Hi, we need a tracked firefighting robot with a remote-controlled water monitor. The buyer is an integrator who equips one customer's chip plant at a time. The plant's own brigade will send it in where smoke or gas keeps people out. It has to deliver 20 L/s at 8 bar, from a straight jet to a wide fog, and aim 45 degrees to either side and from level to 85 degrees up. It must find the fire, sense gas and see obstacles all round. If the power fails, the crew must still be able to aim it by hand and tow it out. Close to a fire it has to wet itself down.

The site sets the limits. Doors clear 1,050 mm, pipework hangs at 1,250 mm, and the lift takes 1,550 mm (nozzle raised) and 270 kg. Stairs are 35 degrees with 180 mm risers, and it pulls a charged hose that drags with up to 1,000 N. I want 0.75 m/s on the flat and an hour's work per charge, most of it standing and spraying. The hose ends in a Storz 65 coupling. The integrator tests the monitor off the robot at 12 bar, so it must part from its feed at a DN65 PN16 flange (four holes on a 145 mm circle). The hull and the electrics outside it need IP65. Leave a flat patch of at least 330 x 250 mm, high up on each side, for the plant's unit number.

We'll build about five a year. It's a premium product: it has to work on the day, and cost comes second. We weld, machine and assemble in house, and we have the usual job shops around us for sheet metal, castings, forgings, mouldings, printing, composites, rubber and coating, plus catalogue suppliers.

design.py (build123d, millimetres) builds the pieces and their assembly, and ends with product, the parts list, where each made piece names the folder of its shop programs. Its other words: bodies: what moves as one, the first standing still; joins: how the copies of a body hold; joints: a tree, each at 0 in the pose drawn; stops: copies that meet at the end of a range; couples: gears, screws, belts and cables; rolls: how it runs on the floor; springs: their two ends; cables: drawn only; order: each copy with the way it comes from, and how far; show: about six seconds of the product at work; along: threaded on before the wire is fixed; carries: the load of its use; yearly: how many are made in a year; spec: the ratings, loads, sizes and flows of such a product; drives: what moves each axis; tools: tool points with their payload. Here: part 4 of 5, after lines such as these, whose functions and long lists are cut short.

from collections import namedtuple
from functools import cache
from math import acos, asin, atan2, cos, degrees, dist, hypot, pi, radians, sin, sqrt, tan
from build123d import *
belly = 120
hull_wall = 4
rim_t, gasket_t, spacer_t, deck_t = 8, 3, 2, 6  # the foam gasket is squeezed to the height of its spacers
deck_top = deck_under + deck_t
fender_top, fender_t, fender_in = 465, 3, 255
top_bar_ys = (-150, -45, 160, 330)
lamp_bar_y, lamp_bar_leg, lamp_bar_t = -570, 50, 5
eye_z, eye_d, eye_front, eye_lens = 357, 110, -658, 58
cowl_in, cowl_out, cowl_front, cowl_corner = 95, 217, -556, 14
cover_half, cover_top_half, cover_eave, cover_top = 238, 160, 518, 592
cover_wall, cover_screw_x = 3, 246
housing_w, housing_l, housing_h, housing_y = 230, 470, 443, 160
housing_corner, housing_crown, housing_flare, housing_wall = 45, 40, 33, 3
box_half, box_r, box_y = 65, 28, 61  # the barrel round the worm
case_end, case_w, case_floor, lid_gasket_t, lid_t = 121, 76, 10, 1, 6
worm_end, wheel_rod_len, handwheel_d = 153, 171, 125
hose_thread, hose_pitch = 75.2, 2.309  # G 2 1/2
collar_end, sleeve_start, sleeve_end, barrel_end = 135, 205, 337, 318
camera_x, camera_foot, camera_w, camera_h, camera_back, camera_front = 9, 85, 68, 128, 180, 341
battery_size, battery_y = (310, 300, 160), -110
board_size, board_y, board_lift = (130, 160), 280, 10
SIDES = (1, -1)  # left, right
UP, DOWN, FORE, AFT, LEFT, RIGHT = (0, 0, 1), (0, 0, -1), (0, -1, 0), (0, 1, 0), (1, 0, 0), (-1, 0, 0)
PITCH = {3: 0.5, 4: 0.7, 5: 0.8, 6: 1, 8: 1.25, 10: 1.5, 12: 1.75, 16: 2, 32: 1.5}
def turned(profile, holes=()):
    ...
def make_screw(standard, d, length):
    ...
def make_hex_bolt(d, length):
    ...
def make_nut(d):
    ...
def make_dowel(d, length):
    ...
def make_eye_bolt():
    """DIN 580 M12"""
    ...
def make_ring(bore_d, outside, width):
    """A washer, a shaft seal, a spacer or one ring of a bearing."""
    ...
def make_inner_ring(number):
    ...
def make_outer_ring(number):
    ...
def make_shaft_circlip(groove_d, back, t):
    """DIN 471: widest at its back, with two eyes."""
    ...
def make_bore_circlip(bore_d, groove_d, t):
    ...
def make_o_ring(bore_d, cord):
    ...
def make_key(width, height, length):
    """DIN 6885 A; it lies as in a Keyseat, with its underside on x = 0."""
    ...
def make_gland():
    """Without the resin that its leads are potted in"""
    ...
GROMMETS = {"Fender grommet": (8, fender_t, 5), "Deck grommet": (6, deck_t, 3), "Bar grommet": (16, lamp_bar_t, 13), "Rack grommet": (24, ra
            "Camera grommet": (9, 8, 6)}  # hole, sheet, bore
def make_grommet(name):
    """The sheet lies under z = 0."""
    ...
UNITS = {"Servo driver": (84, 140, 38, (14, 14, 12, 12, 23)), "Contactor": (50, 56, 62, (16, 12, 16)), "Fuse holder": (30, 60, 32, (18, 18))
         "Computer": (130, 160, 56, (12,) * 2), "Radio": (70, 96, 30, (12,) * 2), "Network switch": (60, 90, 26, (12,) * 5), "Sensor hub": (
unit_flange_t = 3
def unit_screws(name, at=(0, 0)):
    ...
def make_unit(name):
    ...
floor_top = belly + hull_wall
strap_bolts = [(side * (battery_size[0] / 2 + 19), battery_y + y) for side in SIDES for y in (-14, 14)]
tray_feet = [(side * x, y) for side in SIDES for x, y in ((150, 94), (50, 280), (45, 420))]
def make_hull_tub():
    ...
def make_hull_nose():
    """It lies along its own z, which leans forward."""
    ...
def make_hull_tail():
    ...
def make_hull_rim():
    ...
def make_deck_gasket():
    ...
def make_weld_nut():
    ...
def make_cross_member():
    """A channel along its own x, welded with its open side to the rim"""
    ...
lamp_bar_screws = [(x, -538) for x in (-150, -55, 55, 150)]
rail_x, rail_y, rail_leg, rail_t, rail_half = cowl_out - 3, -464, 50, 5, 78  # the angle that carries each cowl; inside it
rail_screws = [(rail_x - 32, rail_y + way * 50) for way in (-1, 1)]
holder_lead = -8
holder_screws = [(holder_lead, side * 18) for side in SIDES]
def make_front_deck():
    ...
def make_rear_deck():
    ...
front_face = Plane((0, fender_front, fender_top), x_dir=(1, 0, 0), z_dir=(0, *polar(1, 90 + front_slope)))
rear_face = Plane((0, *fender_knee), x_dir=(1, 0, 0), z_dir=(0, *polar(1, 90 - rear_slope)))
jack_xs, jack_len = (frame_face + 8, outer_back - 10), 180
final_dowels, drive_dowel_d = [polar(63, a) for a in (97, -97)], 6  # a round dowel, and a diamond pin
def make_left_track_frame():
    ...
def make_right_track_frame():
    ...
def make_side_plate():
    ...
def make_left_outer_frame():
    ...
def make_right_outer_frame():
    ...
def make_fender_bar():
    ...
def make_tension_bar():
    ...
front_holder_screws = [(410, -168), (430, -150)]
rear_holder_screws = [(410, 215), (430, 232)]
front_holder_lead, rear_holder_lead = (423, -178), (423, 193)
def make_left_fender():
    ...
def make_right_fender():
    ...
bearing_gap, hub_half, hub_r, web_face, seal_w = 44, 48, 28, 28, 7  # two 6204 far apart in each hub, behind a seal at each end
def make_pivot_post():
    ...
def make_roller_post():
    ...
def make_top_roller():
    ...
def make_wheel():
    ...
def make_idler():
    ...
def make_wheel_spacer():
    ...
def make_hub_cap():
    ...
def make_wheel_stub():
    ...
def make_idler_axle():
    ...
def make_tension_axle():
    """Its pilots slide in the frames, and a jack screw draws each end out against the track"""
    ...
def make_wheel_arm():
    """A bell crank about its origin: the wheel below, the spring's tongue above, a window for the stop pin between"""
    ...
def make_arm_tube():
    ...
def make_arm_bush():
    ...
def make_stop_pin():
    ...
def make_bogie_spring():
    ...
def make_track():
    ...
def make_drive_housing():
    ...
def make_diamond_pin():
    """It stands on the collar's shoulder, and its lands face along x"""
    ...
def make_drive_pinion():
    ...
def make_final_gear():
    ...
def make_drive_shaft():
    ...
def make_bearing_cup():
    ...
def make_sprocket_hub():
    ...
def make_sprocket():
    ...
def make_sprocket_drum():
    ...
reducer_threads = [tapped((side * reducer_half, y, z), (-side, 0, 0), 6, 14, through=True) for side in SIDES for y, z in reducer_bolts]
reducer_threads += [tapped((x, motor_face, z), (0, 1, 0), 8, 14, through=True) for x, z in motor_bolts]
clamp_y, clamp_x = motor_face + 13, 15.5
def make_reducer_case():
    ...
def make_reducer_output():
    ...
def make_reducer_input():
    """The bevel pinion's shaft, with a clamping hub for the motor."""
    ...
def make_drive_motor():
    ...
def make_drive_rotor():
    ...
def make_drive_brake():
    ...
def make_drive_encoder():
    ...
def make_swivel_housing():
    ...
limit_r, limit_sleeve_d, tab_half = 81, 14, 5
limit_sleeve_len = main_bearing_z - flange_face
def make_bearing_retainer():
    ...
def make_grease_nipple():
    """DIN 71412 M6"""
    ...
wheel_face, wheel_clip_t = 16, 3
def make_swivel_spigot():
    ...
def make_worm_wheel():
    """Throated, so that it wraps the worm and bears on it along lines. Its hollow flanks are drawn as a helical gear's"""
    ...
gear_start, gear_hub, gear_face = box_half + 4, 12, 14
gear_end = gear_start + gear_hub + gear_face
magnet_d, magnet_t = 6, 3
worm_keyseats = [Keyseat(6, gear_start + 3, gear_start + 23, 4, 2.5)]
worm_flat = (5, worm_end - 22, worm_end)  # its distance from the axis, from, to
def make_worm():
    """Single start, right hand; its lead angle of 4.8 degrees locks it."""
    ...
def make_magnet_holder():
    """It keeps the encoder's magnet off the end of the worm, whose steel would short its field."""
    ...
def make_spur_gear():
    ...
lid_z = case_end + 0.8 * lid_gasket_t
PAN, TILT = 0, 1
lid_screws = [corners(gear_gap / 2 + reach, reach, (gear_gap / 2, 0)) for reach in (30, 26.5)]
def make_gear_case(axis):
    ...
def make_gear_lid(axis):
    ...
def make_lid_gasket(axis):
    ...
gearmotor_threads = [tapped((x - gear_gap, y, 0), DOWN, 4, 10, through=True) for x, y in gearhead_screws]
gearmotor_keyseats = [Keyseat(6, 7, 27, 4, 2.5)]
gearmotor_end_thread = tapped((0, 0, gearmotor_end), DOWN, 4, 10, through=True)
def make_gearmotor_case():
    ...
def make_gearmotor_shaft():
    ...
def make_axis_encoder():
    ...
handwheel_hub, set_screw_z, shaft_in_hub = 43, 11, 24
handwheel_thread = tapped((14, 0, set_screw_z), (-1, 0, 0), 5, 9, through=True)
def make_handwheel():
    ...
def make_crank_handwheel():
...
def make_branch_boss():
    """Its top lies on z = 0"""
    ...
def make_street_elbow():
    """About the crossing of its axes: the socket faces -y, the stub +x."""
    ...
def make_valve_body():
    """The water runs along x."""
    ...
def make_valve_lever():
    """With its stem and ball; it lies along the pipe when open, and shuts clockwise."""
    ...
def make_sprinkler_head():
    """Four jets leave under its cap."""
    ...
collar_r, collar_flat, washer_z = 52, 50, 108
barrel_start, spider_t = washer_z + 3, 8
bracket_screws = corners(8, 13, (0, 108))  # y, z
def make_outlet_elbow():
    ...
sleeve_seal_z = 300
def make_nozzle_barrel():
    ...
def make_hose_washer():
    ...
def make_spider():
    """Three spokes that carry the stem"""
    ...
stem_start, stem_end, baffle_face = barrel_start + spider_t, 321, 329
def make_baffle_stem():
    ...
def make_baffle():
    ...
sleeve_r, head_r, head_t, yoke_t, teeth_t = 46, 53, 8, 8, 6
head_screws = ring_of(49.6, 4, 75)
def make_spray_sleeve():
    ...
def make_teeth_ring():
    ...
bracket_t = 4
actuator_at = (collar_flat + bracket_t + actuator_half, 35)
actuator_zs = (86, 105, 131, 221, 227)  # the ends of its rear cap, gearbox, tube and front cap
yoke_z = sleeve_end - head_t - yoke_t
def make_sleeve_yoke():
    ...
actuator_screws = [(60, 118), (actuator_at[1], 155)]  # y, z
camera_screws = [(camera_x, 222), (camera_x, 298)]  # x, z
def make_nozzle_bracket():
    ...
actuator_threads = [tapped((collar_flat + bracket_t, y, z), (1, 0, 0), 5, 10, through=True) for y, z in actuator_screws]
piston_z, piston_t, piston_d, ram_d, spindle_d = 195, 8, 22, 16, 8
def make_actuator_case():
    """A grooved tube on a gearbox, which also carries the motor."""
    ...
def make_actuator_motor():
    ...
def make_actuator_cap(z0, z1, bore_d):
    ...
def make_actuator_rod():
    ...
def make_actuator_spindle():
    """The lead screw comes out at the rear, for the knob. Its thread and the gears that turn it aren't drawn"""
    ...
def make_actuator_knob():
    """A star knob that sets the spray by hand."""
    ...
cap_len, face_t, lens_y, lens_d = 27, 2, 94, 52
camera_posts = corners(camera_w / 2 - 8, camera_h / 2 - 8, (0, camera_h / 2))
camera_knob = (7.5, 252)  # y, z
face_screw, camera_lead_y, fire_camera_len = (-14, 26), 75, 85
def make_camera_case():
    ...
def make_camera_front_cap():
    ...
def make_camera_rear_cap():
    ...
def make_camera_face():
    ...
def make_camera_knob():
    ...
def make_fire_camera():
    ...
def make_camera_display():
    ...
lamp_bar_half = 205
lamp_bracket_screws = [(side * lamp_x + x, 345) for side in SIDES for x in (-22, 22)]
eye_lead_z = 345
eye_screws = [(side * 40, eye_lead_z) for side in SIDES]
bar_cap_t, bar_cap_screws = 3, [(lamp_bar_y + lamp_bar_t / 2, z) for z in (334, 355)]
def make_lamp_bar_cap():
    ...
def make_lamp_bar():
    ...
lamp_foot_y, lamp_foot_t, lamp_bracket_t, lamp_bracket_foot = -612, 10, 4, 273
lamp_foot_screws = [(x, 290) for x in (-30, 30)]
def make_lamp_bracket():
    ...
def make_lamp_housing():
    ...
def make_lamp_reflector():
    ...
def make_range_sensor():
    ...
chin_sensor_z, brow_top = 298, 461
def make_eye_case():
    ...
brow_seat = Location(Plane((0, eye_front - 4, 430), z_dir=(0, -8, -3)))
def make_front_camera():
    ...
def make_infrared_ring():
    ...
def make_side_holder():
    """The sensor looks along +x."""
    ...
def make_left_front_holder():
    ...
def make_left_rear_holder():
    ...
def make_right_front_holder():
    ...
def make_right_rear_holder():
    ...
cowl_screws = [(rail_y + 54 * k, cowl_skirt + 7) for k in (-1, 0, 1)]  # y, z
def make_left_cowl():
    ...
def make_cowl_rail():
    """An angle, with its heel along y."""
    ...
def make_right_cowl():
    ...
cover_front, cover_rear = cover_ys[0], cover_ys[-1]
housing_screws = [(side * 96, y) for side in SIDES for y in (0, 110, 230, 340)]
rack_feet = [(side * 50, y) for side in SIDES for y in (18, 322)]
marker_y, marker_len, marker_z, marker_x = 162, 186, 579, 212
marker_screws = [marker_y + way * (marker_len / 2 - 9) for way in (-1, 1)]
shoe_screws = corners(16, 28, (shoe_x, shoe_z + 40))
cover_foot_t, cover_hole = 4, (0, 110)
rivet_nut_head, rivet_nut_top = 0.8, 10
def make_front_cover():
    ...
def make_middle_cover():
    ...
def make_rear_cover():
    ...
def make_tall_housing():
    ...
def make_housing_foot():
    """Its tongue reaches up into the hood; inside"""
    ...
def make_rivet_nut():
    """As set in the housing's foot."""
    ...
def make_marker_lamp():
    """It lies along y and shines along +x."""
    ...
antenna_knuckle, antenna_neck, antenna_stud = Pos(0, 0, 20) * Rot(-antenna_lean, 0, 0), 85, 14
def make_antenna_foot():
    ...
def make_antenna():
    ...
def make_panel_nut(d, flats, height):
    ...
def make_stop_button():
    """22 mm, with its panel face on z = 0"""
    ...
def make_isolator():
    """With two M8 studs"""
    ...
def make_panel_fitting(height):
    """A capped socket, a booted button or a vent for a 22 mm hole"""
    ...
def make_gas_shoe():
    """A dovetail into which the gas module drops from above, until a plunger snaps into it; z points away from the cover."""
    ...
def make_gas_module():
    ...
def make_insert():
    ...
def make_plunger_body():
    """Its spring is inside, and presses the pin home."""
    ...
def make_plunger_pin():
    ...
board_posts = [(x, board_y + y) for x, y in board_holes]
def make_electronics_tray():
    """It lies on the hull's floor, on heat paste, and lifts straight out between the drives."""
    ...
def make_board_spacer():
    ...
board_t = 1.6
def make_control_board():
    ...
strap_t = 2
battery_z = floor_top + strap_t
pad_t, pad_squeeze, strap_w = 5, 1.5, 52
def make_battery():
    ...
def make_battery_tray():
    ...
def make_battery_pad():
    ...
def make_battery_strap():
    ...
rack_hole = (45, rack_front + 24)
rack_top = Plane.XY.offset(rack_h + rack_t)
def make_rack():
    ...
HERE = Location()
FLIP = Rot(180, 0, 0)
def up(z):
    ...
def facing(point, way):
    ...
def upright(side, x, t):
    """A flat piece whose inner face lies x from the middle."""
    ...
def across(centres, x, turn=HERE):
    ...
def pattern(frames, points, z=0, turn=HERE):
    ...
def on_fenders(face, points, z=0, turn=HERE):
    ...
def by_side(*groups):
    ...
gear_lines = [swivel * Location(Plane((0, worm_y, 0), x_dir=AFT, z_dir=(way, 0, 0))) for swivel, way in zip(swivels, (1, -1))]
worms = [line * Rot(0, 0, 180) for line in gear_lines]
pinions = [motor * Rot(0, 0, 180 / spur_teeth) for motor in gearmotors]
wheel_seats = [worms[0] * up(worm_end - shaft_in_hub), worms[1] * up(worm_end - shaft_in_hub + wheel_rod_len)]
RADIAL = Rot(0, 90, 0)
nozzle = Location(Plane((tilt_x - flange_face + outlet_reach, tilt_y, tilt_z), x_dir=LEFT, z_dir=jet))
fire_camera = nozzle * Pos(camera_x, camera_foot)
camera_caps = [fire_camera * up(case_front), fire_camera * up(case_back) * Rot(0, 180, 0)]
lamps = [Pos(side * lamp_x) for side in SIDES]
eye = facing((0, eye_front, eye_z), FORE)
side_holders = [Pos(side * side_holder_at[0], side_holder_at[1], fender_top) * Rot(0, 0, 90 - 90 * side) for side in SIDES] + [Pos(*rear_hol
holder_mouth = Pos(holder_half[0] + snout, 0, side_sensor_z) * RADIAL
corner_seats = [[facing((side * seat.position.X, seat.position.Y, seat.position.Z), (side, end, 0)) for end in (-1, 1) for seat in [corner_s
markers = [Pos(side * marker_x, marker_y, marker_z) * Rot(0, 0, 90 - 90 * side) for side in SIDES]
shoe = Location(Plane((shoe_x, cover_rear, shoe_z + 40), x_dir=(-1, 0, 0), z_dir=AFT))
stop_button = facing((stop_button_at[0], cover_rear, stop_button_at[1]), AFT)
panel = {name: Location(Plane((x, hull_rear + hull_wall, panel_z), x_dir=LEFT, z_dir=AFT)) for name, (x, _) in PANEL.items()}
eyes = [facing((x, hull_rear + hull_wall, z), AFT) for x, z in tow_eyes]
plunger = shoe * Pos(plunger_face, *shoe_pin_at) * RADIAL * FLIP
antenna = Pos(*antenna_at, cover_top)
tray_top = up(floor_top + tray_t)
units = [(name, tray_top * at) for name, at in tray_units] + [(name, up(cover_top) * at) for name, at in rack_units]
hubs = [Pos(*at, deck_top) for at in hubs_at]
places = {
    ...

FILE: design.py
    "Gear key": [at * Pos(seat.r - seat.depth, 0, seat.start) for pair in zip(worms, pinions) for at, seat in zip(pair, worm_keyseats + gearmotor_keyseats)],
    "Gear spacer": [at * up(box_half) for at in worms],
    "Gear circlip": [at * up(gear_end + 0.05) for at in worms],
    "Gear washer": [at * up(gear_end - box_half) for at in pinions],
    "Gear screw": [at * up(gear_end - box_half + 1) for at in pinions],
    **{name: [at * up(case_end - 0.1)] for name, at in zip(("Lid gasket", "Tilt lid gasket"), gear_lines)},
    **{name: [at * up(lid_z)] for name, at in zip(("Gear lid", "Tilt gear lid"), gear_lines)},
    "Lid seal": [at * up(lid_z + 0.5) for at in gear_lines],
    "Lid screw": [at for line, own in zip(gear_lines, lid_screws) for at in pattern([line], own, lid_z + lid_t)],
    "Handwheel": wheel_seats[:1],
    "Crank handwheel": wheel_seats[1:],
    "Handwheel screw": [at * Pos(worm_flat[0] + 8, 0, set_screw_z) * RADIAL for at in wheel_seats],
    "Handwheel rod": [worms[1] * up(worm_end - shaft_in_hub)],
    "Rod screw": [worms[1] * Pos(worm_flat[0] + 6, 0, worm_end - shaft_in_hub + set_screw_z + 2) * RADIAL],
    "Outlet elbow": [nozzle],
    "Hose washer": [nozzle * up(washer_z)],
    "Nozzle barrel": [nozzle],
    "Sleeve seal": [nozzle * up(sleeve_seal_z)],
    "Spider": [nozzle * up(barrel_start)],
    "Baffle stem": [nozzle],
    "Stem screw": [nozzle * up(barrel_start) * FLIP],
    "Baffle": [nozzle],
    "Baffle washer": [nozzle * up(baffle_face)],
    "Baffle screw": [nozzle * up(baffle_face + 1.6)],
    "Spray sleeve": [nozzle],
    "Sleeve yoke": [nozzle * up(yoke_z)],
    "Teeth ring": [nozzle * up(sleeve_end)],
    "Ring screw": pattern([nozzle], head_screws, sleeve_end + teeth_t),
    "Nozzle bracket": [nozzle],
    "Bracket screw": [nozzle * Pos(collar_flat + bracket_t, y, z) * RADIAL for y, z in bracket_screws],
    **dict.fromkeys(("Actuator case", "Actuator motor", "Actuator rear cap", "Actuator front cap", "Actuator rod", "Actuator spindle"), [nozzle]),
    "Actuator knob": [nozzle * Pos(*actuator_at)],
    "Actuator screw": [nozzle * Pos(collar_flat, y, z) * RADIAL * FLIP for y, z in actuator_screws],
    "Yoke screw": [nozzle * Pos(*actuator_at, yoke_z + yoke_t)],
    "Camera case": [fire_camera],
    "Camera screw": [nozzle * facing((x, camera_foot - bracket_t, z), FORE) for x, z in camera_screws],
    "Camera front cap": camera_caps[:1],
    "Camera rear cap": camera_caps[1:],
    "Cap screw": pattern(camera_caps, camera_posts, 4),
    "Camera face": [camera_caps[0] * up(cap_len)],
    "Face screw": [fire_camera * Pos(*face_screw, camera_front)],
    "Fire camera": [fire_camera * Pos(0, lens_y, camera_front)],
    "Camera display": [fire_camera],
    "Camera knob": [fire_camera * Pos(camera_w / 2 - 1, *camera_knob) * RADIAL],
    "Lamp bar": [HERE],
    "Lamp bar screw": pattern([up(deck_top)], lamp_bar_screws),
    "Lamp bar cap": [upright(side, lamp_bar_half, bar_cap_t) for side in SIDES],
    "Bar cap screw": across(bar_cap_screws, lamp_bar_half + bar_cap_t),
    "Lamp bracket": lamps,
    "Lamp bracket screw": [facing((x, lamp_bar_y - lamp_bracket_t, z), FORE) for x, z in lamp_bracket_screws],
    "Lamp housing": lamps,
    "Lamp reflector": lamps,
    "Lamp screw": [at * facing((x, lamp_foot_y - lamp_foot_t, z), FORE) for at in lamps for x, z in lamp_foot_screws],
    "Lamp nut": [at * facing((x, lamp_foot_y + lamp_bracket_t, z), AFT) for at in lamps for x, z in lamp_foot_screws],
    "Eye case": [HERE],
    "Eye screw": [facing((x, lamp_bar_y + lamp_bar_t, z), AFT) for x, z in eye_screws],
    "Front camera": [eye],
    "Infrared ring": [eye],
    "Flame sensor": [brow_seat],
    "Range sensor": [at for k in (0, 1) for at in (*corner_seats[k], side_holders[k] * holder_mouth)] + [side_holders[2] * holder_mouth, facing((0, eye_front, chin_sensor_z), FORE)],
    "Side holder": side_holders,
    "Left front holder": [HERE],
    "Left rear holder": [HERE],
    "Right front holder": [HERE],
    "Right rear holder": [HERE],
    "Sensor screw": by_side(on_fenders(front_face, front_holder_screws, -fender_t, FLIP), on_fenders(rear_face, rear_holder_screws, -fender_t, FLIP),
                            [pattern([at], holder_screws, -fender_t, FLIP) for at in side_holders]),
    "Small seal washer": pattern(side_holders[2:], holder_screws, -deck_t, FLIP),
    "Rear sensor screw": pattern(side_holders[2:], holder_screws, -deck_t - 1, FLIP),
    "Fender grommet": by_side(on_fenders(front_face, [front_holder_lead]), on_fenders(rear_face, [rear_holder_lead]), [[at * Pos(holder_lead)] for at in side_holders]),
    "Deck grommet": [side_holders[2] * Pos(holder_lead)],
    "Bar grommet": [facing((0, lamp_bar_y + lamp_bar_t, eye_lead_z), AFT)],
    "Rack grommet": [up(cover_top) * rack_top.location * Pos(*rack_hole)],
    "Camera grommet": [camera_caps[1] * Pos(0, camera_lead_y, cap_len)],
    "Left cowl": [HERE],
    "Right cowl": [HERE],
    "Cowl rail": [Pos(side * rail_x, rail_y, deck_top) * Rot(0, 0, 90 + 90 * side) for side in SIDES],
    "Rail screw": [Pos(side * x, y, deck_top + rail_t) for side in SIDES for x, y in rail_screws],
    "Cowl screw": across(cowl_screws, cowl_out),
    "Front cover": [HERE],
    "Middle cover": [HERE],
    "Rear cover": [HERE],
    "Cover screw": [Pos(side * cover_screw_x, y, fender_top + cover_foot_t) for side in SIDES for y in top_bar_ys],
    **dict.fromkeys(("Tall housing", "Housing foot"), [Pos(0, housing_y, cover_top)]),
    "Rivet nut": pattern([up(cover_top)], housing_screws),
    "Housing screw": pattern([up(cover_top - 6)], housing_screws, turn=FLIP),
    "Rack": [up(cover_top)],
    "Rack screw": pattern([up(cover_top - 6)], rack_feet, turn=FLIP),
    "Marker lamp": markers,
    "Marker screw": [at * Pos(5, y - marker_y) * RADIAL for at in markers for y in marker_screws],
    "Antenna foot": [antenna],
    "Antenna": [antenna * antenna_knuckle],
    "Antenna nut": [antenna * up(-6) * FLIP],
    "Stop button": [stop_button],
    **{name: [at] for name, at in panel.items()},
    "Isolator nut": [panel["Isolator"] * up(-hull_wall) * FLIP],
    "Panel nut": [stop_button * up(-cover_wall) * FLIP] + [at * up(-hull_wall) * FLIP for name, at in panel.items() if name != "Isolator"],
    "Tow eye": eyes,
    "Tow washer": [at * up(-hull_wall) * FLIP for at in eyes],
    "Tow nut": [at * up(-hull_wall - 3) * FLIP for at in eyes],
    "Gas shoe": [shoe],
    "Shoe screw": [facing((x, cover_rear + 2, z), AFT) for x, z in shoe_screws],
    "Gas module": [shoe],
    **dict.fromkeys(("Shoe insert", "Plunger body", "Plunger pin"), [plunger]),
    "Battery": [Pos(0, battery_y, battery_z)],
    "Battery pad": [Pos(0, battery_y, battery_z + battery_size[2] - pad_squeeze / 2)],
    "Battery strap": [Pos(0, battery_y, battery_z)],
    "Strap screw": pattern([up(belly - 1)], strap_bolts, turn=FLIP),
    "Strap nut": pattern([up(battery_z + strap_t)], strap_bolts),
    "Floor screw": pattern([up(belly - 1)], tray_feet, turn=FLIP),
    "Seal washer": pattern([up(belly)], tray_feet + strap_bolts, turn=FLIP),
    "Electronics tray": [up(floor_top)],
    "Board spacer": pattern([tray_top], board_posts),
    "Control board": [tray_top * Pos(0, board_y, board_lift)],
    "Board screw": pattern([tray_top], board_posts, board_lift + board_t),
    **{name: [at for kind, at in units if kind == name] for name in UNITS},
    "Sensor hub": hubs,
    "Hub screw": pattern(hubs, unit_screws("Sensor hub"), unit_flange_t),
    "Unit screw": [at * Pos(*p, unit_flange_t) for name, at in units for p in unit_screws(name)],
}

# Screws: standard, thread, length
SCREWS = {
    "Deck screw": ("ISO7380", 6, 16), "Frame screw": ("ISO4762", 6, 10), "Post screw": ("ISO7380", 10, 25), "Inner bar screw": ("ISO10642", 6, 16), "Outer bar screw": ("ISO10642", 6, 16),
    "Outer post screw": ("ISO10642", 8, 20), "Plate bolt": ("DOME", 8, 12), "Middle bolt": ("DOME", 8, 25), "Plate screw": ("ISO7380", 5, 12), "Fender screw": ("ISO7380", 8, 16),
    "Fender bolt": ("DOME", 8, 16), "Rail screw": ("ISO4762", 5, 10), "Swivel screw": ("ISO7380", 4, 8), "Block screw": ("TAPPING", 2.9, 9.5),
    "Idler screw": ("ISO4762", 8, 20), "Axle screw": ("ISO7380", 10, 25), "Drive bolt": ("ISO10642", 6, 35), "Reducer bolt": ("ISO10642", 6, 20),
    "Sprocket screw": ("ISO4762", 8, 60), "Motor bolt": ("ISO4762", 8, 20), "Base bolt": ("ISO4762", 10, 45), "Clamp screw": ("ISO4762", 6, 150),
    "Retainer screw": ("ISO4762", 4, 12), "Flange screw": ("ISO7380", 8, 16), "Gear screw": ("ISO4762", 4, 10), "Holder screw": ("ISO7380", 4, 16), "Encoder screw": ("ISO4762", 4, 45),
    "Case screw": ("ISO4762", 4, 20), "Gearhead screw": ("ISO4762", 4, 16), "Lid screw": ("ISO4762", 4, 16), "Handwheel screw": ("ISO4026", 5, 8), "Rod screw": ("ISO4026", 5, 6),
    "Stem screw": ("ISO4762", 6, 20), "Baffle screw": ("ISO7380", 6, 20), "Ring screw": ("ISO7380", 3, 20), "Bracket screw": ("ISO7380", 5, 10), "Actuator screw": ("ISO7380", 5, 12),
    "Yoke screw": ("ISO4762", 6, 20), "Camera screw": ("TAPPING", 4.2, 16), "Cap screw": ("TAPPING", 4.2, 16), "Face screw": ("TAPPING", 2.9, 9.5), "Lamp bar screw": ("ISO7380", 5, 12),
    "Lamp bracket screw": ("ISO7380", 5, 10), "Lamp screw": ("ISO4762", 6, 20), "Eye screw": ("TAPPING", 4.2, 19), "Sensor screw": ("TAPPING", 4.2, 13), "Rear sensor screw": ("TAPPING", 4.2, 19),
    "Cowl screw": ("ISO7380", 5, 10), "Cover screw": ("ISO7380", 5, 16), "Housing screw": ("ISO7380", 4, 16), "Rack screw": ("ISO7380", 4, 10), "Marker screw": ("TAPPING", 4.2, 16),
    "Shoe screw": ("TAPPING", 4.2, 13), "Strap screw": ("ISO7380", 6, 16), "Floor screw": ("ISO7380", 6, 10), "Board screw": ("ISO4762", 3, 6), "Unit screw": ("ISO4762", 4, 8),
    "Hub screw": ("ISO4762", 4, 8), "Bar cap screw": ("ISO4762", 3, 10), "Reducer screw": ("ISO4762", 10, 20), "Hub clamp screw": ("ISO4762", 5, 16),
}


def copies(name, piece):
    return [at * piece for at in places[name]]


def screws(name):
    return copies(name, make_screw(*SCREWS[name]))


if __name__ == "__main__":
    assembly = Compound(children=[
        places["Hull tub"][0] * make_hull_tub(),  # Hull tub-1
        places["Hull nose"][0] * make_hull_nose(),  # Hull nose-1
        places["Hull tail"][0] * make_hull_tail(),  # Hull tail-1
        places["Hull rim"][0] * make_hull_rim(),  # Hull rim-1
        *copies("Cross member", make_cross_member()),  # Cross member
        *copies("Weld nut", make_weld_nut()),  # Weld nut
        places["Battery tray"][0] * make_battery_tray(),  # Battery tray-1
        places["Deck gasket"][0] * make_deck_gasket(),  # Deck gasket-1
        *copies("Deck spacer", make_ring(6.4, 12, spacer_t)),  # Deck spacer
        *copies("Base spacer", make_ring(10.5, 20, spacer_t)),  # Base spacer
        places["Front deck"][0] * make_front_deck(),  # Front deck-1
        places["Rear deck"][0] * make_rear_deck(),  # Rear deck-1
        *screws("Deck screw"),  # Deck screw
        *copies("Cable gland", make_gland()),  # Cable gland
        places["Left track frame"][0] * make_left_track_frame(),  # Left track frame-1
        places["Right track frame"][0] * make_right_track_frame(),  # Right track frame-1
        *screws("Frame screw"),  # Frame screw
        *copies("Pivot post", make_pivot_post()),  # Pivot post
        *copies("Roller post", make_roller_post()),  # Roller post
        *copies("Post washer", make_ring(10.5, 25, 4)),  # Post washer
        *screws("Post screw"),  # Post screw
        *copies("Fender bar", make_fender_bar()),  # Fender bar
        *copies("Tension bar", make_tension_bar()),  # Tension bar
        *screws("Inner bar screw"),  # Inner bar screw
        *screws("Outer bar screw"),  # Outer bar screw
        places["Left outer frame"][0] * make_left_outer_frame(),  # Left outer frame-1
        places["Right outer frame"][0] * make_right_outer_frame(),  # Right outer frame-1
        *screws("Outer post screw"),  # Outer post screw
        *copies("Idler washer", make_ring(8.4, 24, 2)),  # Idler washer
        *screws("Idler screw"),  # Idler screw
        *copies("Side plate", make_side_plate()),  # Side plate
        *screws("Plate bolt"),  # Plate bolt
        *copies("Middle washer", make_ring(8.4, 40, 2)),  # Middle washer
        *screws("Middle bolt"),  # Middle bolt
        *screws("Plate screw"),  # Plate screw
        places["Left fender"][0] * make_left_fender(),  # Left fender-1
        places["Right fender"][0] * make_right_fender(),  # Right fender-1
        *screws("Fender screw"),  # Fender screw
        *screws("Fender bolt"),  # Fender bolt
        *copies("Wheel arm", make_wheel_arm()),  # Wheel arm
        *copies("Arm tube", make_arm_tube()),  # Arm tube
        *copies("Arm bush", make_arm_bush()),  # Arm bush
        *copies("Pivot circlip", make_shaft_circlip(19, 2.6, 1.2)),  # Pivot circlip
        *copies("Stop pin", make_stop_pin()),  # Stop pin
        *copies("Bogie spring", make_bogie_spring()),  # Bogie spring
        *copies("Wheel stub", make_wheel_stub()),  # Wheel stub
        *copies("Tension axle", make_tension_axle()),  # Tension axle
        *copies("Jack washer", make_ring(8.4, 16, 1.6)),  # Jack washer
        *copies("Jack screw", make_hex_bolt(8, jack_len)),  # Jack screw
        *copies("Jack nut", make_nut(8)),  # Jack nut
        *copies("Idler axle", make_idler_axle()),  # Idler axle
        *copies("Axle washer", make_ring(10.5, 25, 4)),  # Axle washer
        *screws("Axle screw"),  # Axle screw
        *copies("Wheel", make_wheel()),  # Wheel
        *copies("Idler", make_idler()),  # Idler
        *copies("Wheel bearing inner", make_inner_ring("6204")),  # Wheel bearing inner
        *copies("Wheel bearing outer", make_outer_ring("6204")),  # Wheel bearing outer
        *copies("Wheel spacer", make_wheel_spacer()),  # Wheel spacer
        *copies("Hub seal", make_ring(26, 47, seal_w)),  # Hub seal
        *copies("Hub cap", make_hub_cap()),  # Hub cap
        *copies("Axle seal", make_ring(20, 47, seal_w)),  # Axle seal
        *copies("Stub circlip", make_shaft_circlip(19, 2.6, 1.2)),  # Stub circlip
        *copies("Top roller", make_top_roller()),  # Top roller
        *copies("Roller circlip", make_shaft_circlip(19, 2.6, 1.2)),  # Roller circlip
        *copies("Track", make_track()),  # Track
        *copies("Drive housing", make_drive_housing()),  # Drive housing
        *screws("Drive bolt"),  # Drive bolt
        *copies("Drive dowel", make_dowel(drive_dowel_d, 24)),  # Drive dowel
        *copies("Diamond pin", make_diamond_pin()),  # Diamond pin
        *copies("Drive pinion", make_drive_pinion()),  # Drive pinion
        *copies("Pinion key", make_key(8, 7, 45)),  # Pinion key
        *copies("Final gear", make_final_gear()),  # Final gear
        *copies("Final key", make_key(8, 7, 28)),  # Final key
        *copies("Drive shaft", make_drive_shaft()),  # Drive shaft
        *copies("Drive key", make_key(8, 7, 45)),  # Drive key
        *copies("Drive bearing inner", make_inner_ring("6206")),  # Drive bearing inner
        *copies("Drive bearing outer", make_outer_ring("6206")),  # Drive bearing outer
        *copies("Drive circlip", make_bore_circlip(54, 65, 2)),  # Drive circlip
        *copies("Drive seal", make_ring(40, 62, seal_w)),  # Drive seal
        *copies("Sprocket hub", make_sprocket_hub()),  # Sprocket hub
        *copies("Sprocket", make_sprocket()),  # Sprocket
        *copies("Sprocket drum", make_sprocket_drum()),  # Sprocket drum
        *screws("Sprocket screw"),  # Sprocket screw
        *copies("Shaft circlip", make_shaft_circlip(28.6, 3.5, 1.5)),  # Shaft circlip
        *copies("Cup bearing inner", make_inner_ring("6204")),  # Cup bearing inner
        *copies("Cup bearing outer", make_outer_ring("6204")),  # Cup bearing outer
        *copies("Cup seal", make_ring(25, 47, seal_w)),  # Cup seal
        *copies("Bearing cup", make_bearing_cup()),  # Bearing cup
        *copies("Reducer case", make_reducer_case()),  # Reducer case
        *screws("Reducer bolt"),  # Reducer bolt
        *copies("Reducer output", make_reducer_output()),  # Reducer output
        *copies("Reducer input", make_reducer_input()),  # Reducer input
        *screws("Reducer screw"),  # Reducer screw
        *screws("Hub clamp screw"),  # Hub clamp screw
        *copies("Drive motor", make_drive_motor()),  # Drive motor
        *copies("Drive rotor", make_drive_rotor()),  # Drive rotor
        *copies("Drive brake", make_drive_brake()),  # Drive brake
        *copies("Drive encoder", make_drive_encoder()),  # Drive encoder
        *screws("Motor bolt"),  # Motor bolt
        places["Monitor base"][0] * make_monitor_base(),  # Monitor base-1
        *screws("Base bolt"),  # Base bolt
        places["Inlet spool"][0] * make_inlet_spool(),  # Inlet spool-1
        *copies("Inlet flange", make_inlet_flange()),  # Inlet flange
        places["Flange gasket"][0] * make_flange_gasket(),  # Flange gasket-1
        *copies("Inlet bolt", make_hex_bolt(16, 60)),  # Inlet bolt
        *copies("Inlet nut", make_nut(16)),  # Inlet nut
        places["Feed pipe"][0] * make_feed_pipe(),  # Feed pipe-1
        *copies("Feed elbow", make_feed_elbow()),  # Feed elbow
        places["Drop pipe"][0] * make_drop_pipe(),  # Drop pipe-1
        places["Hose nipple"][0] * make_hose_nipple(),  # Hose nipple-1
        places["Hose coupling"][0] * make_hose_coupling(),  # Hose coupling-1
        places["Pipe saddle"][0] * make_pipe_saddle(),  # Pipe saddle-1
        places["Pipe cap"][0] * make_pipe_cap(),  # Pipe cap-1
        *copies("Clamp washer", make_ring(6.4, 18, 1.6)),  # Clamp washer
        *screws("Clamp screw"),  # Clamp screw
        places["Branch boss"][0] * make_branch_boss(),  # Branch boss-1
        places["Sprinkler riser"][0] * make_ring(gas_bore + 1, gas_thread, riser_len),  # Sprinkler riser-1
        places["Riser head"][0] * make_street_elbow(),  # Riser head-1
        places["Valve body"][0] * make_valve_body(),  # Valve body-1
        places["Valve lever"][0] * make_valve_lever(),  # Valve lever-1
        places["Sprinkler elbow"][0] * make_street_elbow(),  # Sprinkler elbow-1
        places["Sprinkler head"][0] * make_sprinkler_head(),  # Sprinkler head-1
        *copies("Swivel housing", make_swivel_housing()),  # Swivel housing
        places["Riser elbow"][0] * make_riser_elbow(),  # Riser elbow-1
        places["Loop bend"][0] * make_loop_bend(),  # Loop bend-1
        places["Drain cock"][0] * make_drain_cock(),  # Drain cock-1
        *copies("Swivel spigot", make_swivel_spigot()),  # Swivel spigot
        *copies("Bearing retainer", make_bearing_retainer()),  # Bearing retainer
        *screws("Retainer screw"),  # Retainer screw
        *copies("Main bearing inner", make_inner_ring("6917")),  # Main bearing inner
        *copies("Main bearing outer", make_outer_ring("6917")),  # Main bearing outer
        *copies("Top bearing inner", make_inner_ring("6816")),  # Top bearing inner
        *copies("Top bearing outer", make_outer_ring("6816")),  # Top bearing outer
        *copies("Worm wheel", make_worm_wheel()),  # Worm wheel
        *copies("Wheel key", make_key(8, 7, 36)),  # Wheel key
        *copies("Spigot circlip", make_shaft_circlip(81.5, 7.4, wheel_clip_t)),  # Spigot circlip
        *copies("Swivel seal", make_o_ring(79, 3)),  # Swivel seal
        *copies("Grease nipple", make_grease_nipple()),  # Grease nipple
        *copies("Flange seal", make_o_ring(70, 3)),  # Flange seal
        *screws("Flange screw"),  # Flange screw
        *copies("Flange bolt", make_hex_bolt(8, 16)),  # Flange bolt
        *copies("Flange dowel", make_dowel(6, 14)),  # Flange dowel
        *copies("Limit sleeve", make_ring(8.4, limit_sleeve_d, limit_sleeve_len)),  # Limit sleeve
        *copies("Limit bolt", make_hex_bolt(8, 25)),  # Limit bolt
        places["Switch holder"][0] * make_switch_holder(),  # Switch holder-1
        *screws("Holder screw"),  # Holder screw
        places["Switch block"][0] * make_switch_block(),  # Switch block-1
        places["Switch bracket"][0] * make_switch_bracket(),  # Switch bracket-1
        *screws("Block screw"),  # Block screw
        places["Cable carrier"][0] * make_cable_carrier(),  # Cable carrier-1
        *screws("Swivel screw"),  # Swivel screw
        *copies("Long proximity switch", make_proximity_switch(switch_lens[PAN])),  # Long proximity switch
        *copies("Proximity switch", make_proximity_switch(switch_lens[TILT])),  # Proximity switch
        *copies("Switch nut", make_panel_nut(8, 13, 4)),  # Switch nut
        *copies("Worm", make_worm()),  # Worm
        *copies("Worm bearing inner", make_inner_ring("6201")),  # Worm bearing inner
        *copies("Worm bearing outer", make_outer_ring("6201")),  # Worm bearing outer
        *copies("Magnet holder", make_magnet_holder()),  # Magnet holder
        *copies("Encoder magnet", turned([(0, 0), (magnet_d / 2, 0), (magnet_d / 2, magnet_t), (0, magnet_t)])),  # Encoder magnet
        *copies("Axis encoder", make_axis_encoder()),  # Axis encoder
        *screws("Encoder screw"),  # Encoder screw
        places["Gear case"][0] * make_gear_case(PAN),  # Gear case-1
        places["Tilt gear case"][0] * make_gear_case(TILT),  # Tilt gear case-1
        *screws("Case screw"),  # Case screw
        *screws("Gearhead screw"),  # Gearhead screw
        places["Pan motor"][0] * make_gearmotor_case(),  # Pan motor-1
        places["Pan motor shaft"][0] * make_gearmotor_shaft(),  # Pan motor shaft-1
        places["Tilt motor"][0] * make_gearmotor_case(),  # Tilt motor-1
        places["Tilt motor shaft"][0] * make_gearmotor_shaft(),  # Tilt motor shaft-1
        *copies("Spur gear", make_spur_gear()),  # Spur gear
        *copies("Gear key", make_key(4, 4, 20)),  # Gear key
        *copies("Gear spacer", make_ring(12.2, 18, gear_start - box_half)),  # Gear spacer
        *copies("Gear circlip", make_shaft_circlip(11.5, 1.8, 1)),  # Gear circlip
        *copies("Gear washer", make_ring(4.3, 16, 1)),  # Gear washer
        *screws("Gear screw"),  # Gear screw
        places["Lid gasket"][0] * make_lid_gasket(PAN),  # Lid gasket-1
        places["Tilt lid gasket"][0] * make_lid_gasket(TILT),  # Tilt lid gasket-1
        places["Gear lid"][0] * make_gear_lid(PAN),  # Gear lid-1
        places["Tilt gear lid"][0] * make_gear_lid(TILT),  # Tilt gear lid-1
        *copies("Lid seal", make_ring(12, 22, 5)),  # Lid seal
        *screws("Lid screw"),  # Lid screw
        places["Handwheel"][0] * make_handwheel(),  # Handwheel-1
        places["Crank handwheel"][0] * make_crank_handwheel(),  # Crank handwheel-1
        *screws("Handwheel screw"),  # Handwheel screw
        places["Handwheel rod"][0] * make_handwheel_rod(),  # Handwheel rod-1
        *screws("Rod screw"),  # Rod screw
        places["Outlet elbow"][0] * make_outlet_elbow(),  # Outlet elbow-1
        places["Hose washer"][0] * make_hose_washer(),  # Hose washer-1
        places["Nozzle barrel"][0] * make_nozzle_barrel(),  # Nozzle barrel-1
        places["Sleeve seal"][0] * make_o_ring(74, 3),  # Sleeve seal-1
        places["Spider"][0] * make_spider(),  # Spider-1
        places["Baffle stem"][0] * make_baffle_stem(),  # Baffle stem-1
        *screws("Stem screw"),  # Stem screw
        places["Baffle"][0] * make_baffle(),  # Baffle-1
        places["Baffle washer"][0] * make_ring(6.4, 18, 1.6),  # Baffle washer-1
        *screws("Baffle screw"),  # Baffle screw
        places["Spray sleeve"][0] * make_spray_sleeve(),  # Spray sleeve-1
        places["Sleeve yoke"][0] * make_sleeve_yoke(),  # Sleeve yoke-1
        places["Teeth ring"][0] * make_teeth_ring(),  # Teeth ring-1
        *screws("Ring screw"),  # Ring screw
        places["Nozzle bracket"][0] * make_nozzle_bracket(),  # Nozzle bracket-1
        *screws("Bracket screw"),  # Bracket screw
        places["Actuator case"][0] * make_actuator_case(),  # Actuator case-1
        places["Actuator motor"][0] * make_actuator_motor(),  # Actuator motor-1
        places["Actuator rear cap"][0] * make_actuator_cap(*actuator_zs[:2], spindle_d),  # Actuator rear cap-1

        places["Actuator front cap"][0] * make_actuator_cap(*actuator_zs[3:], ram_d),  # Actuator front cap-1
        places["Actuator spindle"][0] * make_actuator_spindle(),  # Actuator spindle-1
        places["Actuator knob"][0] * make_actuator_knob(),  # Actuator knob-1
        places["Actuator rod"][0] * make_actuator_rod(),  # Actuator rod-1
        *screws("Actuator screw"),  # Actuator screw
        *screws("Yoke screw"),  # Yoke screw
        places["Camera case"][0] * make_camera_case(),  # Camera case-1
        *screws("Camera screw"),  # Camera screw
        places["Camera front cap"][0] * make_camera_front_cap(),  # Camera front cap-1
        places["Camera rear cap"][0] * make_camera_rear_cap(),  # Camera rear cap-1
        *screws("Cap screw"),  # Cap screw
        places["Camera face"][0] * make_camera_face(),  # Camera face-1
        *screws("Face screw"),  # Face screw
        places["Fire camera"][0] * make_fire_camera(),  # Fire camera-1
        places["Camera display"][0] * make_camera_display(),  # Camera display-1
        places["Camera knob"][0] * make_camera_knob(),  # Camera knob-1
        places["Lamp bar"][0] * make_lamp_bar(),  # Lamp bar-1
        *screws("Lamp bar screw"),  # Lamp bar screw
        *copies("Lamp bar cap", make_lamp_bar_cap()),  # Lamp bar cap
        *screws("Bar cap screw"),  # Bar cap screw
        *copies("Lamp bracket", make_lamp_bracket()),  # Lamp bracket
        *screws("Lamp bracket screw"),  # Lamp bracket screw
        *copies("Lamp housing", make_lamp_housing()),  # Lamp housing
        *copies("Lamp reflector", make_lamp_reflector()),  # Lamp reflector
        *screws("Lamp screw"),  # Lamp screw
        *copies("Lamp nut", make_nut(6)),  # Lamp nut
        places["Eye case"][0] * make_eye_case(),  # Eye case-1
        *screws("Eye screw"),  # Eye screw
        places["Front camera"][0] * make_front_camera(),  # Front camera-1
        places["Infrared ring"][0] * make_infrared_ring(),  # Infrared ring-1
        places["Flame sensor"][0] * make_range_sensor(),  # Flame sensor-1
        *copies("Range sensor", make_range_sensor()),  # Range sensor
        *copies("Side holder", make_side_holder()),  # Side holder
        places["Left front holder"][0] * make_left_front_holder(),  # Left front holder-1
        places["Left rear holder"][0] * make_left_rear_holder(),  # Left rear holder-1
        places["Right front holder"][0] * make_right_front_holder(),  # Right front holder-1
        places["Right rear holder"][0] * make_right_rear_holder(),  # Right rear holder-1
        *screws("Sensor screw"),  # Sensor screw
        *copies("Small seal washer", make_ring(4.5, 7, 1)),  # Small seal washer
        *screws("Rear sensor screw"),  # Rear sensor screw
        *copies("Fender grommet", make_grommet("Fender grommet")),  # Fender grommet
        places["Deck grommet"][0] * make_grommet("Deck grommet"),  # Deck grommet-1
        places["Bar grommet"][0] * make_grommet("Bar grommet"),  # Bar grommet-1
        places["Rack grommet"][0] * make_grommet("Rack grommet"),  # Rack grommet-1
        places["Camera grommet"][0] * make_grommet("Camera grommet"),  # Camera grommet-1
        places["Left cowl"][0] * make_left_cowl(),  # Left cowl-1
        places["Right cowl"][0] * make_right_cowl(),  # Right cowl-1
        *copies("Cowl rail", make_cowl_rail()),  # Cowl rail
        *screws("Rail screw"),  # Rail screw
        *screws("Cowl screw"),  # Cowl screw
        places["Front cover"][0] * make_front_cover(),  # Front cover-1
        places["Middle cover"][0] * make_middle_cover(),  # Middle cover-1
        places["Rear cover"][0] * make_rear_cover(),  # Rear cover-1
        *screws("Cover screw"),  # Cover screw
        places["Tall housing"][0] * make_tall_housing(),  # Tall housing-1
        places["Housing foot"][0] * make_housing_foot(),  # Housing foot-1
        *copies("Rivet nut", make_rivet_nut()),  # Rivet nut
        *screws("Housing screw"),  # Housing screw
        places["Rack"][0] * make_rack(),  # Rack-1
        *screws("Rack screw"),  # Rack screw
        *copies("Marker lamp", make_marker_lamp()),  # Marker lamp
        *screws("Marker screw"),  # Marker screw
        places["Antenna foot"][0] * make_antenna_foot(),  # Antenna foot-1
        places["Antenna"][0] * make_antenna(),  # Antenna-1
        places["Antenna nut"][0] * make_panel_nut(16, 23, 5),  # Antenna nut-1
        places["Stop button"][0] * make_stop_button(),  # Stop button-1
        places["Isolator"][0] * make_isolator(),  # Isolator-1
        places["Isolator nut"][0] * make_panel_nut(50, 60, 6),  # Isolator nut-1
        places["Breaker"][0] * make_panel_fitting(24),  # Breaker-1
        places["Charging socket"][0] * make_panel_fitting(18),  # Charging socket-1
        places["Release socket"][0] * make_panel_fitting(16),  # Release socket-1
        places["Breather"][0] * make_panel_fitting(10),  # Breather-1
        *copies("Tow eye", make_eye_bolt()),  # Tow eye
        *copies("Tow washer", make_ring(13, 37, 3)),  # Tow washer
        *copies("Tow nut", make_nut(12)),  # Tow nut
        *copies("Panel nut", make_panel_nut(22, 29, 5)),  # Panel nut
        places["Gas shoe"][0] * make_gas_shoe(),  # Gas shoe-1
        *screws("Shoe screw"),  # Shoe screw
        places["Gas module"][0] * make_gas_module(),  # Gas module-1
        places["Shoe insert"][0] * make_insert(),  # Shoe insert-1
        places["Plunger body"][0] * make_plunger_body(),  # Plunger body-1
        places["Plunger pin"][0] * make_plunger_pin(),  # Plunger pin-1
        places["Battery"][0] * make_battery(),  # Battery-1
        places["Battery pad"][0] * make_battery_pad(),  # Battery pad-1
        places["Battery strap"][0] * make_battery_strap(),  # Battery strap-1
        *screws("Strap screw"),  # Strap screw
        *copies("Strap nut", make_nut(6)),  # Strap nut
        *screws("Floor screw"),  # Floor screw
        *copies("Seal washer", make_ring(6.7, 11, 1)),  # Seal washer
        places["Electronics tray"][0] * make_electronics_tray(),  # Electronics tray-1
        *copies("Board spacer", make_board_spacer()),  # Board spacer
        places["Control board"][0] * make_control_board(),  # Control board-1
        *screws("Board screw"),  # Board screw
        *copies("Servo driver", make_unit("Servo driver")),  # Servo driver
        places["Contactor"][0] * make_unit("Contactor"),  # Contactor-1
        places["Fuse holder"][0] * make_unit("Fuse holder"),  # Fuse holder-1
        places["Converter"][0] * make_unit("Converter"),  # Converter-1
        places["Computer"][0] * make_unit("Computer"),  # Computer-1
        places["Radio"][0] * make_unit("Radio"),  # Radio-1
        places["Network switch"][0] * make_unit("Network switch"),  # Network switch-1
        *copies("Sensor hub", make_unit("Sensor hub")),  # Sensor hub
        *screws("Hub screw"),  # Hub screw
        *screws("Unit screw"),  # Unit screw
    ])


# ======== The product
def names(piece, share=0, of=1):
    """The names of a piece's copies, or of one of several equal shares of them."""
    count = len(places[piece]) // of
    return [f"{piece}-{k + 1}" for k in range(share * count, (share + 1) * count)]


def shares(pieces, share, of=2):
    return [name for piece in pieces for name in names(piece, share, of)]


def every(*pieces):
    return shares(pieces, 0, 1)


def place(copy):
    piece, _, number = copy.rpartition("-")
    return places[piece][int(number) - 1]


def point(at, x=0, y=0, z=0):
    return [round(v, 3) for v in (at * Pos(x, y, z)).position]


def way(at, x=0, y=0, z=1):
    return [round(v, 6) for v in (at * Pos(x, y, z)).position - at.position]


def thread(d, pitch, start, end, male=False):
    return {"male": male, "d": d, "pitch": pitch, "from": list(start), "to": list(end)}


def threads(holes):
    return [thread(h.d, PITCH[h.d], h.at, Vector(h.at) + Vector(h.along) * h.thread) for h in holes]


def made(material, finish, *pieces):
    return {name: {"folder": name.lower().replace(" ", "_"), "material": material, "finish": finish} for name in pieces}


def bought(what, finish, grams, material="mild steel S235", **more):
    return {"bought": what, "finish": finish, "grams": grams, "material": material, **more}


def screw_entry(standard, d, length):
    if standard == "DOME":
        return bought(f"capped screw M{d}x{length}, black dome 28", "black plastic", 14, threads=[thread(d, PITCH[d], (0, 0, 0), (0, 0, -length), True)])
    return {"bought": f"{standard} {'' if standard == 'TAPPING' else 'M'}{d}x{length}", "finish": "stainless steel"}


def circlip(what, grams):
    return bought(what, "blackened steel", grams, "spring steel", flexible=True)


STEEL, ALLOY, SHEET_ALLOY, STAINLESS, NYLON = "mild steel S235", "aluminium 6061-T6", "aluminium 5052-H32", "stainless steel 304", "PA12"
BLACK, RED, WHITE, BRIGHT = "#1c1c1e paint", "#d4161c paint", "#eeeef2 plastic", "aluminium"
REDUCER = "right-angle planetary gearbox size 90, 25:1, 110 N m and 176 N m peak, hollow output 25"
SERVO = "brushless servo motor 48 V 1 kW 3000 rpm with Hall sensors, 24 V spring brake 4 N m and incremental encoder"
PAN_MOTOR, TILT_MOTOR = "planetary gear motor 24 V 60 W 14:1, IP65", "planetary gear motor 24 V 40 W 33:1, IP65"
ACTUATOR, LAMP, EYE, AERIAL = "lead screw actuator 24 V 20 W 500 N, stroke 30, with end switches and a hand knob, IP66", "LED work lamp 24 V 48 W, IP67", "camera 24 V 5 W with infrared ring, IP67", "antenna foot with an M16 bulkhead connector"
panel_thread = [thread(22, 1, (0, 0, 0), (0, 0, -16), True)]
PLUNGER = "index plunger M8 with a spring, pin 5, stroke 5"
VALVE, STREET_ELBOW = "stainless ball valve G 1/2, PN40, with a lever", "stainless street elbow G 1/2"


def gas_socket(mouth, inward, male=False):
    """A G 1/2 thread, from its mouth or tip inward."""
    return thread(gas_thread, gas_pitch, mouth, Vector(mouth) + Vector(inward) * (gas_grip + 1), male)


street_threads = [gas_socket((0, -street_socket, 0), AFT), gas_socket((street_stub, 0, 0), RIGHT, True)]

pieces = {
    **made(SHEET_ALLOY, BLACK, "Hull tub", "Hull nose", "Hull tail", "Hull rim", "Battery tray"),
    **made(ALLOY, BLACK, "Cross member", "Weld nut", "Cowl rail"),
    **made(STEEL, BLACK, "Battery strap", "Left track frame", "Right track frame", "Arm tube", "Stop pin"),
    **made("structural steel S355", BLACK, "Wheel arm", "Wheel stub"),
    **made("steel C45", "zinc steel", "Sprocket hub"),
    **made("alloy steel 42CrMo4", "zinc steel", "Drive shaft", "Tension axle", "Idler axle"),  # toughened bar
    **made("alloy steel 42CrMo4", "blackened steel", "Drive pinion", "Final gear"),
    **made("spring steel", BLACK, "Bogie spring"),
    **made("phosphor bronze", "bronze", "Arm bush", "Spur gear"),
    **made("stainless steel 420", "stainless steel", "Worm", "Pivot post", "Roller post"),
    **made(STAINLESS, "stainless steel", "Baffle stem", "Lamp bracket", "Bearing retainer", "Switch bracket", "Cable carrier"),
    **made(ALLOY, "#2a2a2e anodised aluminium", "Front deck", "Rear deck", "Left outer frame", "Right outer frame", "Fender bar", "Tension bar", "Drive housing", "Bearing cup", "Nozzle barrel", "Spray sleeve",
           "Baffle", "Spider", "Handwheel rod"),
    **made(ALLOY, "anodised aluminium", "Swivel spigot"),
    **made(ALLOY, "#55585f anodised aluminium", "Wheel", "Idler", "Sprocket", "Sprocket drum"),
    **made(ALLOY, BRIGHT, "Lamp bar", "Teeth ring", "Sleeve yoke", "Wheel spacer"),
    **made(ALLOY, RED, "Monitor base", "Inlet spool", "Inlet flange", "Feed pipe", "Drop pipe", "Hose nipple", "Gear case", "Gear lid", "Tilt gear case", "Tilt gear lid"),
    **made("aluminium A356", RED, "Riser elbow", "Loop bend", "Swivel housing", "Outlet elbow", "Feed elbow"),
    **made(SHEET_ALLOY, BRIGHT, "Side plate", "Left fender", "Right fender", "Electronics tray", "Rack", "Lamp bar cap"),
    **made(SHEET_ALLOY, "#2a2a2e anodised aluminium", "Nozzle bracket"),
    **made(SHEET_ALLOY, "white paint", "Camera face"),
    **made("acetal (POM)", "black plastic", "Top roller"),
    **made("foam", "black rubber", "Deck gasket", "Battery pad"),  # closed-cell
    **made("rubber NBR", "black rubber", "Lid gasket", "Tilt lid gasket"),
    **made(NYLON, WHITE, "Eye case", "Side holder", "Left front holder", "Left rear holder", "Right front holder", "Right rear holder", "Switch holder", "Switch block", "Camera case", "Gas shoe"),
    **made(NYLON, "#d5d7e0 plastic", "Front cover", "Middle cover", "Rear cover"),
    **made(NYLON, "#a9adbd plastic", "Left cowl", "Right cowl"),
    **made(NYLON, "black plastic", "Camera front cap", "Camera rear cap", "Pipe saddle", "Pipe cap"),
    **made(NYLON, "#e4e4ee paint", "Tall housing", "Housing foot"),
    **made("FR4", "green plastic", "Control board"),
    **made(ALLOY, BRIGHT, "Magnet holder"),
    **{name: screw_entry(*size) for name, size in SCREWS.items()},
    **{f"{kind} bearing {part}": bought(f"stainless sealed ball bearing {number}-2RS", "stainless steel", grams * share, "stainless steel 420")
       for kind, number, grams in (("Wheel", "6204", 106), ("Cup", "6204", 106), ("Drive", "6206", 200), ("Worm", "6201", 37), ("Main", "6917", 520), ("Top", "6816", 150))
       for part, share in (("inner", 0.35), ("outer", 0.65))},
    **{name: circlip("circlip DIN 471 20x1.2", 1.2) for name in ("Pivot circlip", "Stub circlip", "Roller circlip")},
    "Shaft circlip": circlip("circlip DIN 471 30x1.5", 3.3),
    "Gear circlip": circlip("circlip DIN 471 12x1", 0.5),
    "Drive circlip": circlip("circlip DIN 472 62x2", 11),
    "Spigot circlip": circlip("circlip DIN 471 85x3", 36),
    "Drive seal": bought("double-lip shaft seal 40x62x7", "black rubber", 25, "rubber NBR"),
    **{name: bought(f"double-lip shaft seal {d}x47x7", "black rubber", 18, "rubber NBR") for name, d in (("Hub seal", 26), ("Axle seal", 20), ("Cup seal", 25))},
    "Hub cap": bought("sealing end cap 47x7", "black rubber", 15, "rubber NBR"),
    "Worm wheel": bought("throated bronze worm wheel, module 2, 54 teeth, for a single-start worm of 24; bored 85 and keyed", "bronze", 900, "phosphor bronze"),
    "Grease nipple": bought("grease nipple DIN 71412 M6", "stainless steel", 2, STAINLESS, threads=[thread(6, 1, (0, 0, 0), (0, 0, -5), True)]),
    "Lid seal": bought("shaft seal 12x22x5", "black rubber", 3, "rubber NBR"),
    "Swivel seal": {"bought": "ORING 79x3"},
    "Sleeve seal": {"bought": "ORING 74x3"},
    "Flange seal": {"bought": "ORING 70x3"},
    "Flange gasket": bought("full-face flange gasket DN65 PN16, 3 thick", "black rubber", 80, "rubber EPDM"),
    "Hose washer": bought("hose washer G 2 1/2", "black rubber", 7, "rubber EPDM"),
    **{name: bought("parallel key DIN 6885 A 8x7x45", "steel", 19, "steel C45") for name in ("Drive key", "Pinion key")},
    "Final key": bought("parallel key DIN 6885 A 8x7x28", "steel", 12, "steel C45"),
    "Drive dowel": {"bought": "ISO2338 6x24"},
    "Diamond pin": bought("diamond locating pin, hardened, head 5.95 x 5, collar 8 x 2, press-fit shank 6 p6 x 16", "steel", 5, "tool steel O1"),
    "Flange dowel": {"bought": "ISO2338 6x14"},
    "Wheel key": bought("parallel key DIN 6885 A 8x7x36", "steel", 15, "steel C45"),
    "Gear key": bought("parallel key DIN 6885 A 4x4x20", "steel", 2.4, "steel C45"),
    **{name: bought("thick washer DIN 7349 10.5x25x4", "zinc steel", 13) for name in ("Post washer", "Axle washer")},
    "Jack washer": {"bought": "ISO7089 M8", "finish": "stainless steel"},
    "Idler washer": bought("large washer ISO 7093 M8", "blackened steel", 6),
    "Tow washer": bought("large washer ISO 7093 M12", "stainless steel", 22, STAINLESS),
    "Gear washer": bought("body washer 4.3x16x1", "stainless steel", 1.5, STAINLESS),
    "Gear spacer": bought("spacer ring 12.2x18x4", "stainless steel", 4, STAINLESS),
    "Limit sleeve": bought("spacer sleeve 8.4x14x18", "stainless steel", 14, STAINLESS),
    "Base spacer": {"bought": "ISO7089 M10"},
    "Deck spacer": bought("spacer washer 6.4x12x2", "stainless steel", 1.3, STAINLESS),
    "Seal washer": bought("bonded seal washer 6.7x11x1", "zinc steel", 0.5),
    "Small seal washer": bought("bonded seal washer 4.5x7x1", "zinc steel", 0.2),
    "Rivet nut": bought("blind rivet nut M4, flat head", "stainless steel", 1.5, STAINLESS, threads=[thread(4, 0.7, (0, 0, housing_wall), (0, 0, rivet_nut_top))], set=True),
    **{name: bought("large washer ISO 7093 M6", "stainless steel", 3, STAINLESS) for name in ("Baffle washer", "Clamp washer")},
    "Middle washer": bought("body washer 8.4x40x2", "stainless steel", 19, STAINLESS),
    "Jack screw": {"bought": f"ISO4017 M8x{jack_len}", "finish": "stainless steel"},
    "Jack nut": {"bought": "ISO4032 M8"},
    "Flange bolt": {"bought": "ISO4017 M8x16", "finish": "stainless steel"},
    "Limit bolt": {"bought": "ISO4017 M8x25", "finish": "zinc steel"},  # not stainless: the switches sense it
    "Tow eye": bought("eye bolt DIN 580 M12", "stainless steel", 180, STAINLESS, threads=[thread(12, 1.75, (0, 0, 0), (0, 0, -20.5), True)]),
    "Tow nut": {"bought": "ISO4032 M12"},
    "Strap nut": {"bought": "ISO4032 M6"},
    "Lamp nut": {"bought": "ISO4032 M6"},
    "Inlet bolt": {"bought": "ISO4017 M16x60"},
    "Inlet nut": {"bought": "ISO4032 M16"},
    "Shoe insert": {"bought": "INSERT M8x10"},
    "Encoder magnet": {"bought": "MAGNET 6x3"},
    "Cable gland": bought("barrier cable gland M32x1.5, potted with resin round its leads", "black plastic", 35, "PA6", threads=[thread(32, 1.5, (0, 0, 0), (0, 0, -8), True)]),
    **{name: bought(f"grommet for a hole of {hole} in a sheet of {t}", "black rubber", hole / 12, "rubber EPDM") for name, (hole, t, _) in GROMMETS.items()},
    "Track": bought("corded rubber track belt 170 wide, 46 pitches of 54, with a middle row of lugs", "#232323 rubber", 9500, "rubber NR"),
    "Reducer case": bought(REDUCER, "grey paint", 3700, threads=threads(reducer_threads)),
    "Reducer output": bought(REDUCER, "steel", 750),
    "Reducer input": bought(REDUCER, "steel", 400, threads=[thread(5, 0.8, (clamp_x, clamp_y, -0.75), (clamp_x, clamp_y, -16))]),
    "Drive motor": bought(SERVO, BLACK, 3100),
    "Drive rotor": bought(SERVO, "steel", 1400),
    "Drive brake": bought(SERVO, "zinc steel", 900),
    "Drive encoder": bought(SERVO, "black plastic", 150),
    "Pan motor": bought(PAN_MOTOR, BLACK, 1700, threads=threads(gearmotor_threads)),
    "Pan motor shaft": bought(PAN_MOTOR, "steel", 60, threads=threads([gearmotor_end_thread])),
    "Tilt motor": bought(TILT_MOTOR, BLACK, 1700, threads=threads(gearmotor_threads)),
    "Tilt motor shaft": bought(TILT_MOTOR, "steel", 60, threads=threads([gearmotor_end_thread])),
    "Axis encoder": bought("multi-turn magnetic absolute encoder 24 V, CAN, bearingless, IP67", BLACK, 150, ALLOY),
    **{name: bought(f"inductive proximity switch M8x1x{length}, 24 V, range 2, IP67", "stainless steel", length / 3, STAINLESS, threads=[thread(8, 1, (0, 0, 0), (0, 0, length), True)])
       for name, length in zip(("Long proximity switch", "Proximity switch"), switch_lens)},
    "Switch nut": bought("panel nut M8x1", "stainless steel", 3, STAINLESS, threads=[thread(8, 1, (0, 0, 0), (0, 0, 4))]),
    "Handwheel": bought("two-spoke handwheel 125, bore 12", "black plastic", 190, "PA6-GF30", threads=threads([handwheel_thread])),
    "Crank handwheel": bought("two-spoke handwheel 125 with handle, bore 12", "black plastic", 230, "PA6-GF30", threads=threads([handwheel_thread])),
    "Drain cock": bought("drain cock M12", RED, 45, "brass C360", threads=[thread(12, 1.75, (0, 0, 0), (0, 0, -12), True)]),
    "Hose coupling": bought("Storz 65 hose coupling, female thread 2 1/2 inch BSP, with its gaskets", BRIGHT, 480, ALLOY, threads=[thread(hose_thread, hose_pitch, (0, 0, -19), (0, 0, 0))]),
    "Branch boss": bought("aluminium weld boss G 1/2", RED, 28, ALLOY, threads=[gas_socket((0, 0, 0), DOWN)]),
    "Sprinkler riser": bought(f"stainless barrel nipple G 1/2 x {riser_len}, black", "blackened steel", 170, STAINLESS, threads=[gas_socket((0, 0, 0), UP, True), gas_socket((0, 0, riser_len), DOWN, True)]),
    "Riser head": bought(f"{STREET_ELBOW}, black", "blackened steel", 110, STAINLESS, threads=street_threads),
    "Sprinkler elbow": bought(STREET_ELBOW, "stainless steel", 110, STAINLESS, threads=street_threads),
    "Valve body": bought(VALVE, "stainless steel", 150, STAINLESS, threads=[gas_socket((side * valve_half, 0, 0), (-side, 0, 0)) for side in SIDES]),
    "Valve lever": bought(VALVE, "black plastic", 55, STAINLESS),
    "Sprinkler head": bought("stainless spray head G 1/2 with four jets of 3", "stainless steel", 80, STAINLESS, threads=[gas_socket((0, 0, -gas_grip), UP, True)]),
    "Actuator case": bought(ACTUATOR, "#dcdddd paint", 330, ALLOY, threads=threads(actuator_threads)),
    "Actuator motor": bought(ACTUATOR, "zinc steel", 230),
    "Actuator rear cap": bought(ACTUATOR, "black plastic", 25, "PA6-GF30"),
    "Actuator front cap": bought(ACTUATOR, "black plastic", 8, "PA6-GF30"),
    "Actuator spindle": bought(ACTUATOR, "stainless steel", 90, STAINLESS),
    "Actuator knob": bought(ACTUATOR, "black plastic", 30, "PA6-GF30"),
    "Actuator rod": bought(ACTUATOR, "stainless steel", 110, STAINLESS, threads=[thread(6, 1, (*actuator_at, yoke_z), (*actuator_at, yoke_z - 15))]),
    "Fire camera": bought("infrared fire-detection camera 24 V 4 W, IP67", "#20243a paint", 260, ALLOY),
    "Camera display": bought("potted status display 76 x 22, IP67", "#26215c plastic", 12, "PC"),
    "Camera knob": bought("knurled thread-forming screw 4.2x10", "#e8641c plastic", 3, "PA6", threads=[thread(4.2, -1.4, (0, 0, 0), (0, 0, -10), True)]),
    "Lamp housing": bought(LAMP, BLACK, 560, "aluminium A380"),
    "Lamp reflector": bought(LAMP, "#dfe3f2 plastic", 70, "PC"),
    "Front camera": bought(EYE, BLACK, 190, ALLOY),
    "Infrared ring": bought(EYE, "chrome", 6, "PC"),
    "Range sensor": bought("radar range sensor 24 V 0.5 W, CAN, barrel 20", "black plastic", 22, "ABS"),
    "Flame sensor": bought("ultraviolet flame sensor 24 V 0.5 W, barrel 20", "black plastic", 22, "ABS"),
    "Marker lamp": bought("LED marker lamp 24 V 3 W", "#f4efe6 plastic", 60, "PC"),
    "Antenna foot": bought(AERIAL, "chrome", 110, "brass C360", threads=[thread(16, 1, (0, 0, 0), (0, 0, -20), True),
                           thread(10, 1.5, point(antenna_knuckle, z=antenna_neck), point(antenna_knuckle, z=antenna_neck + antenna_stud), True)]),
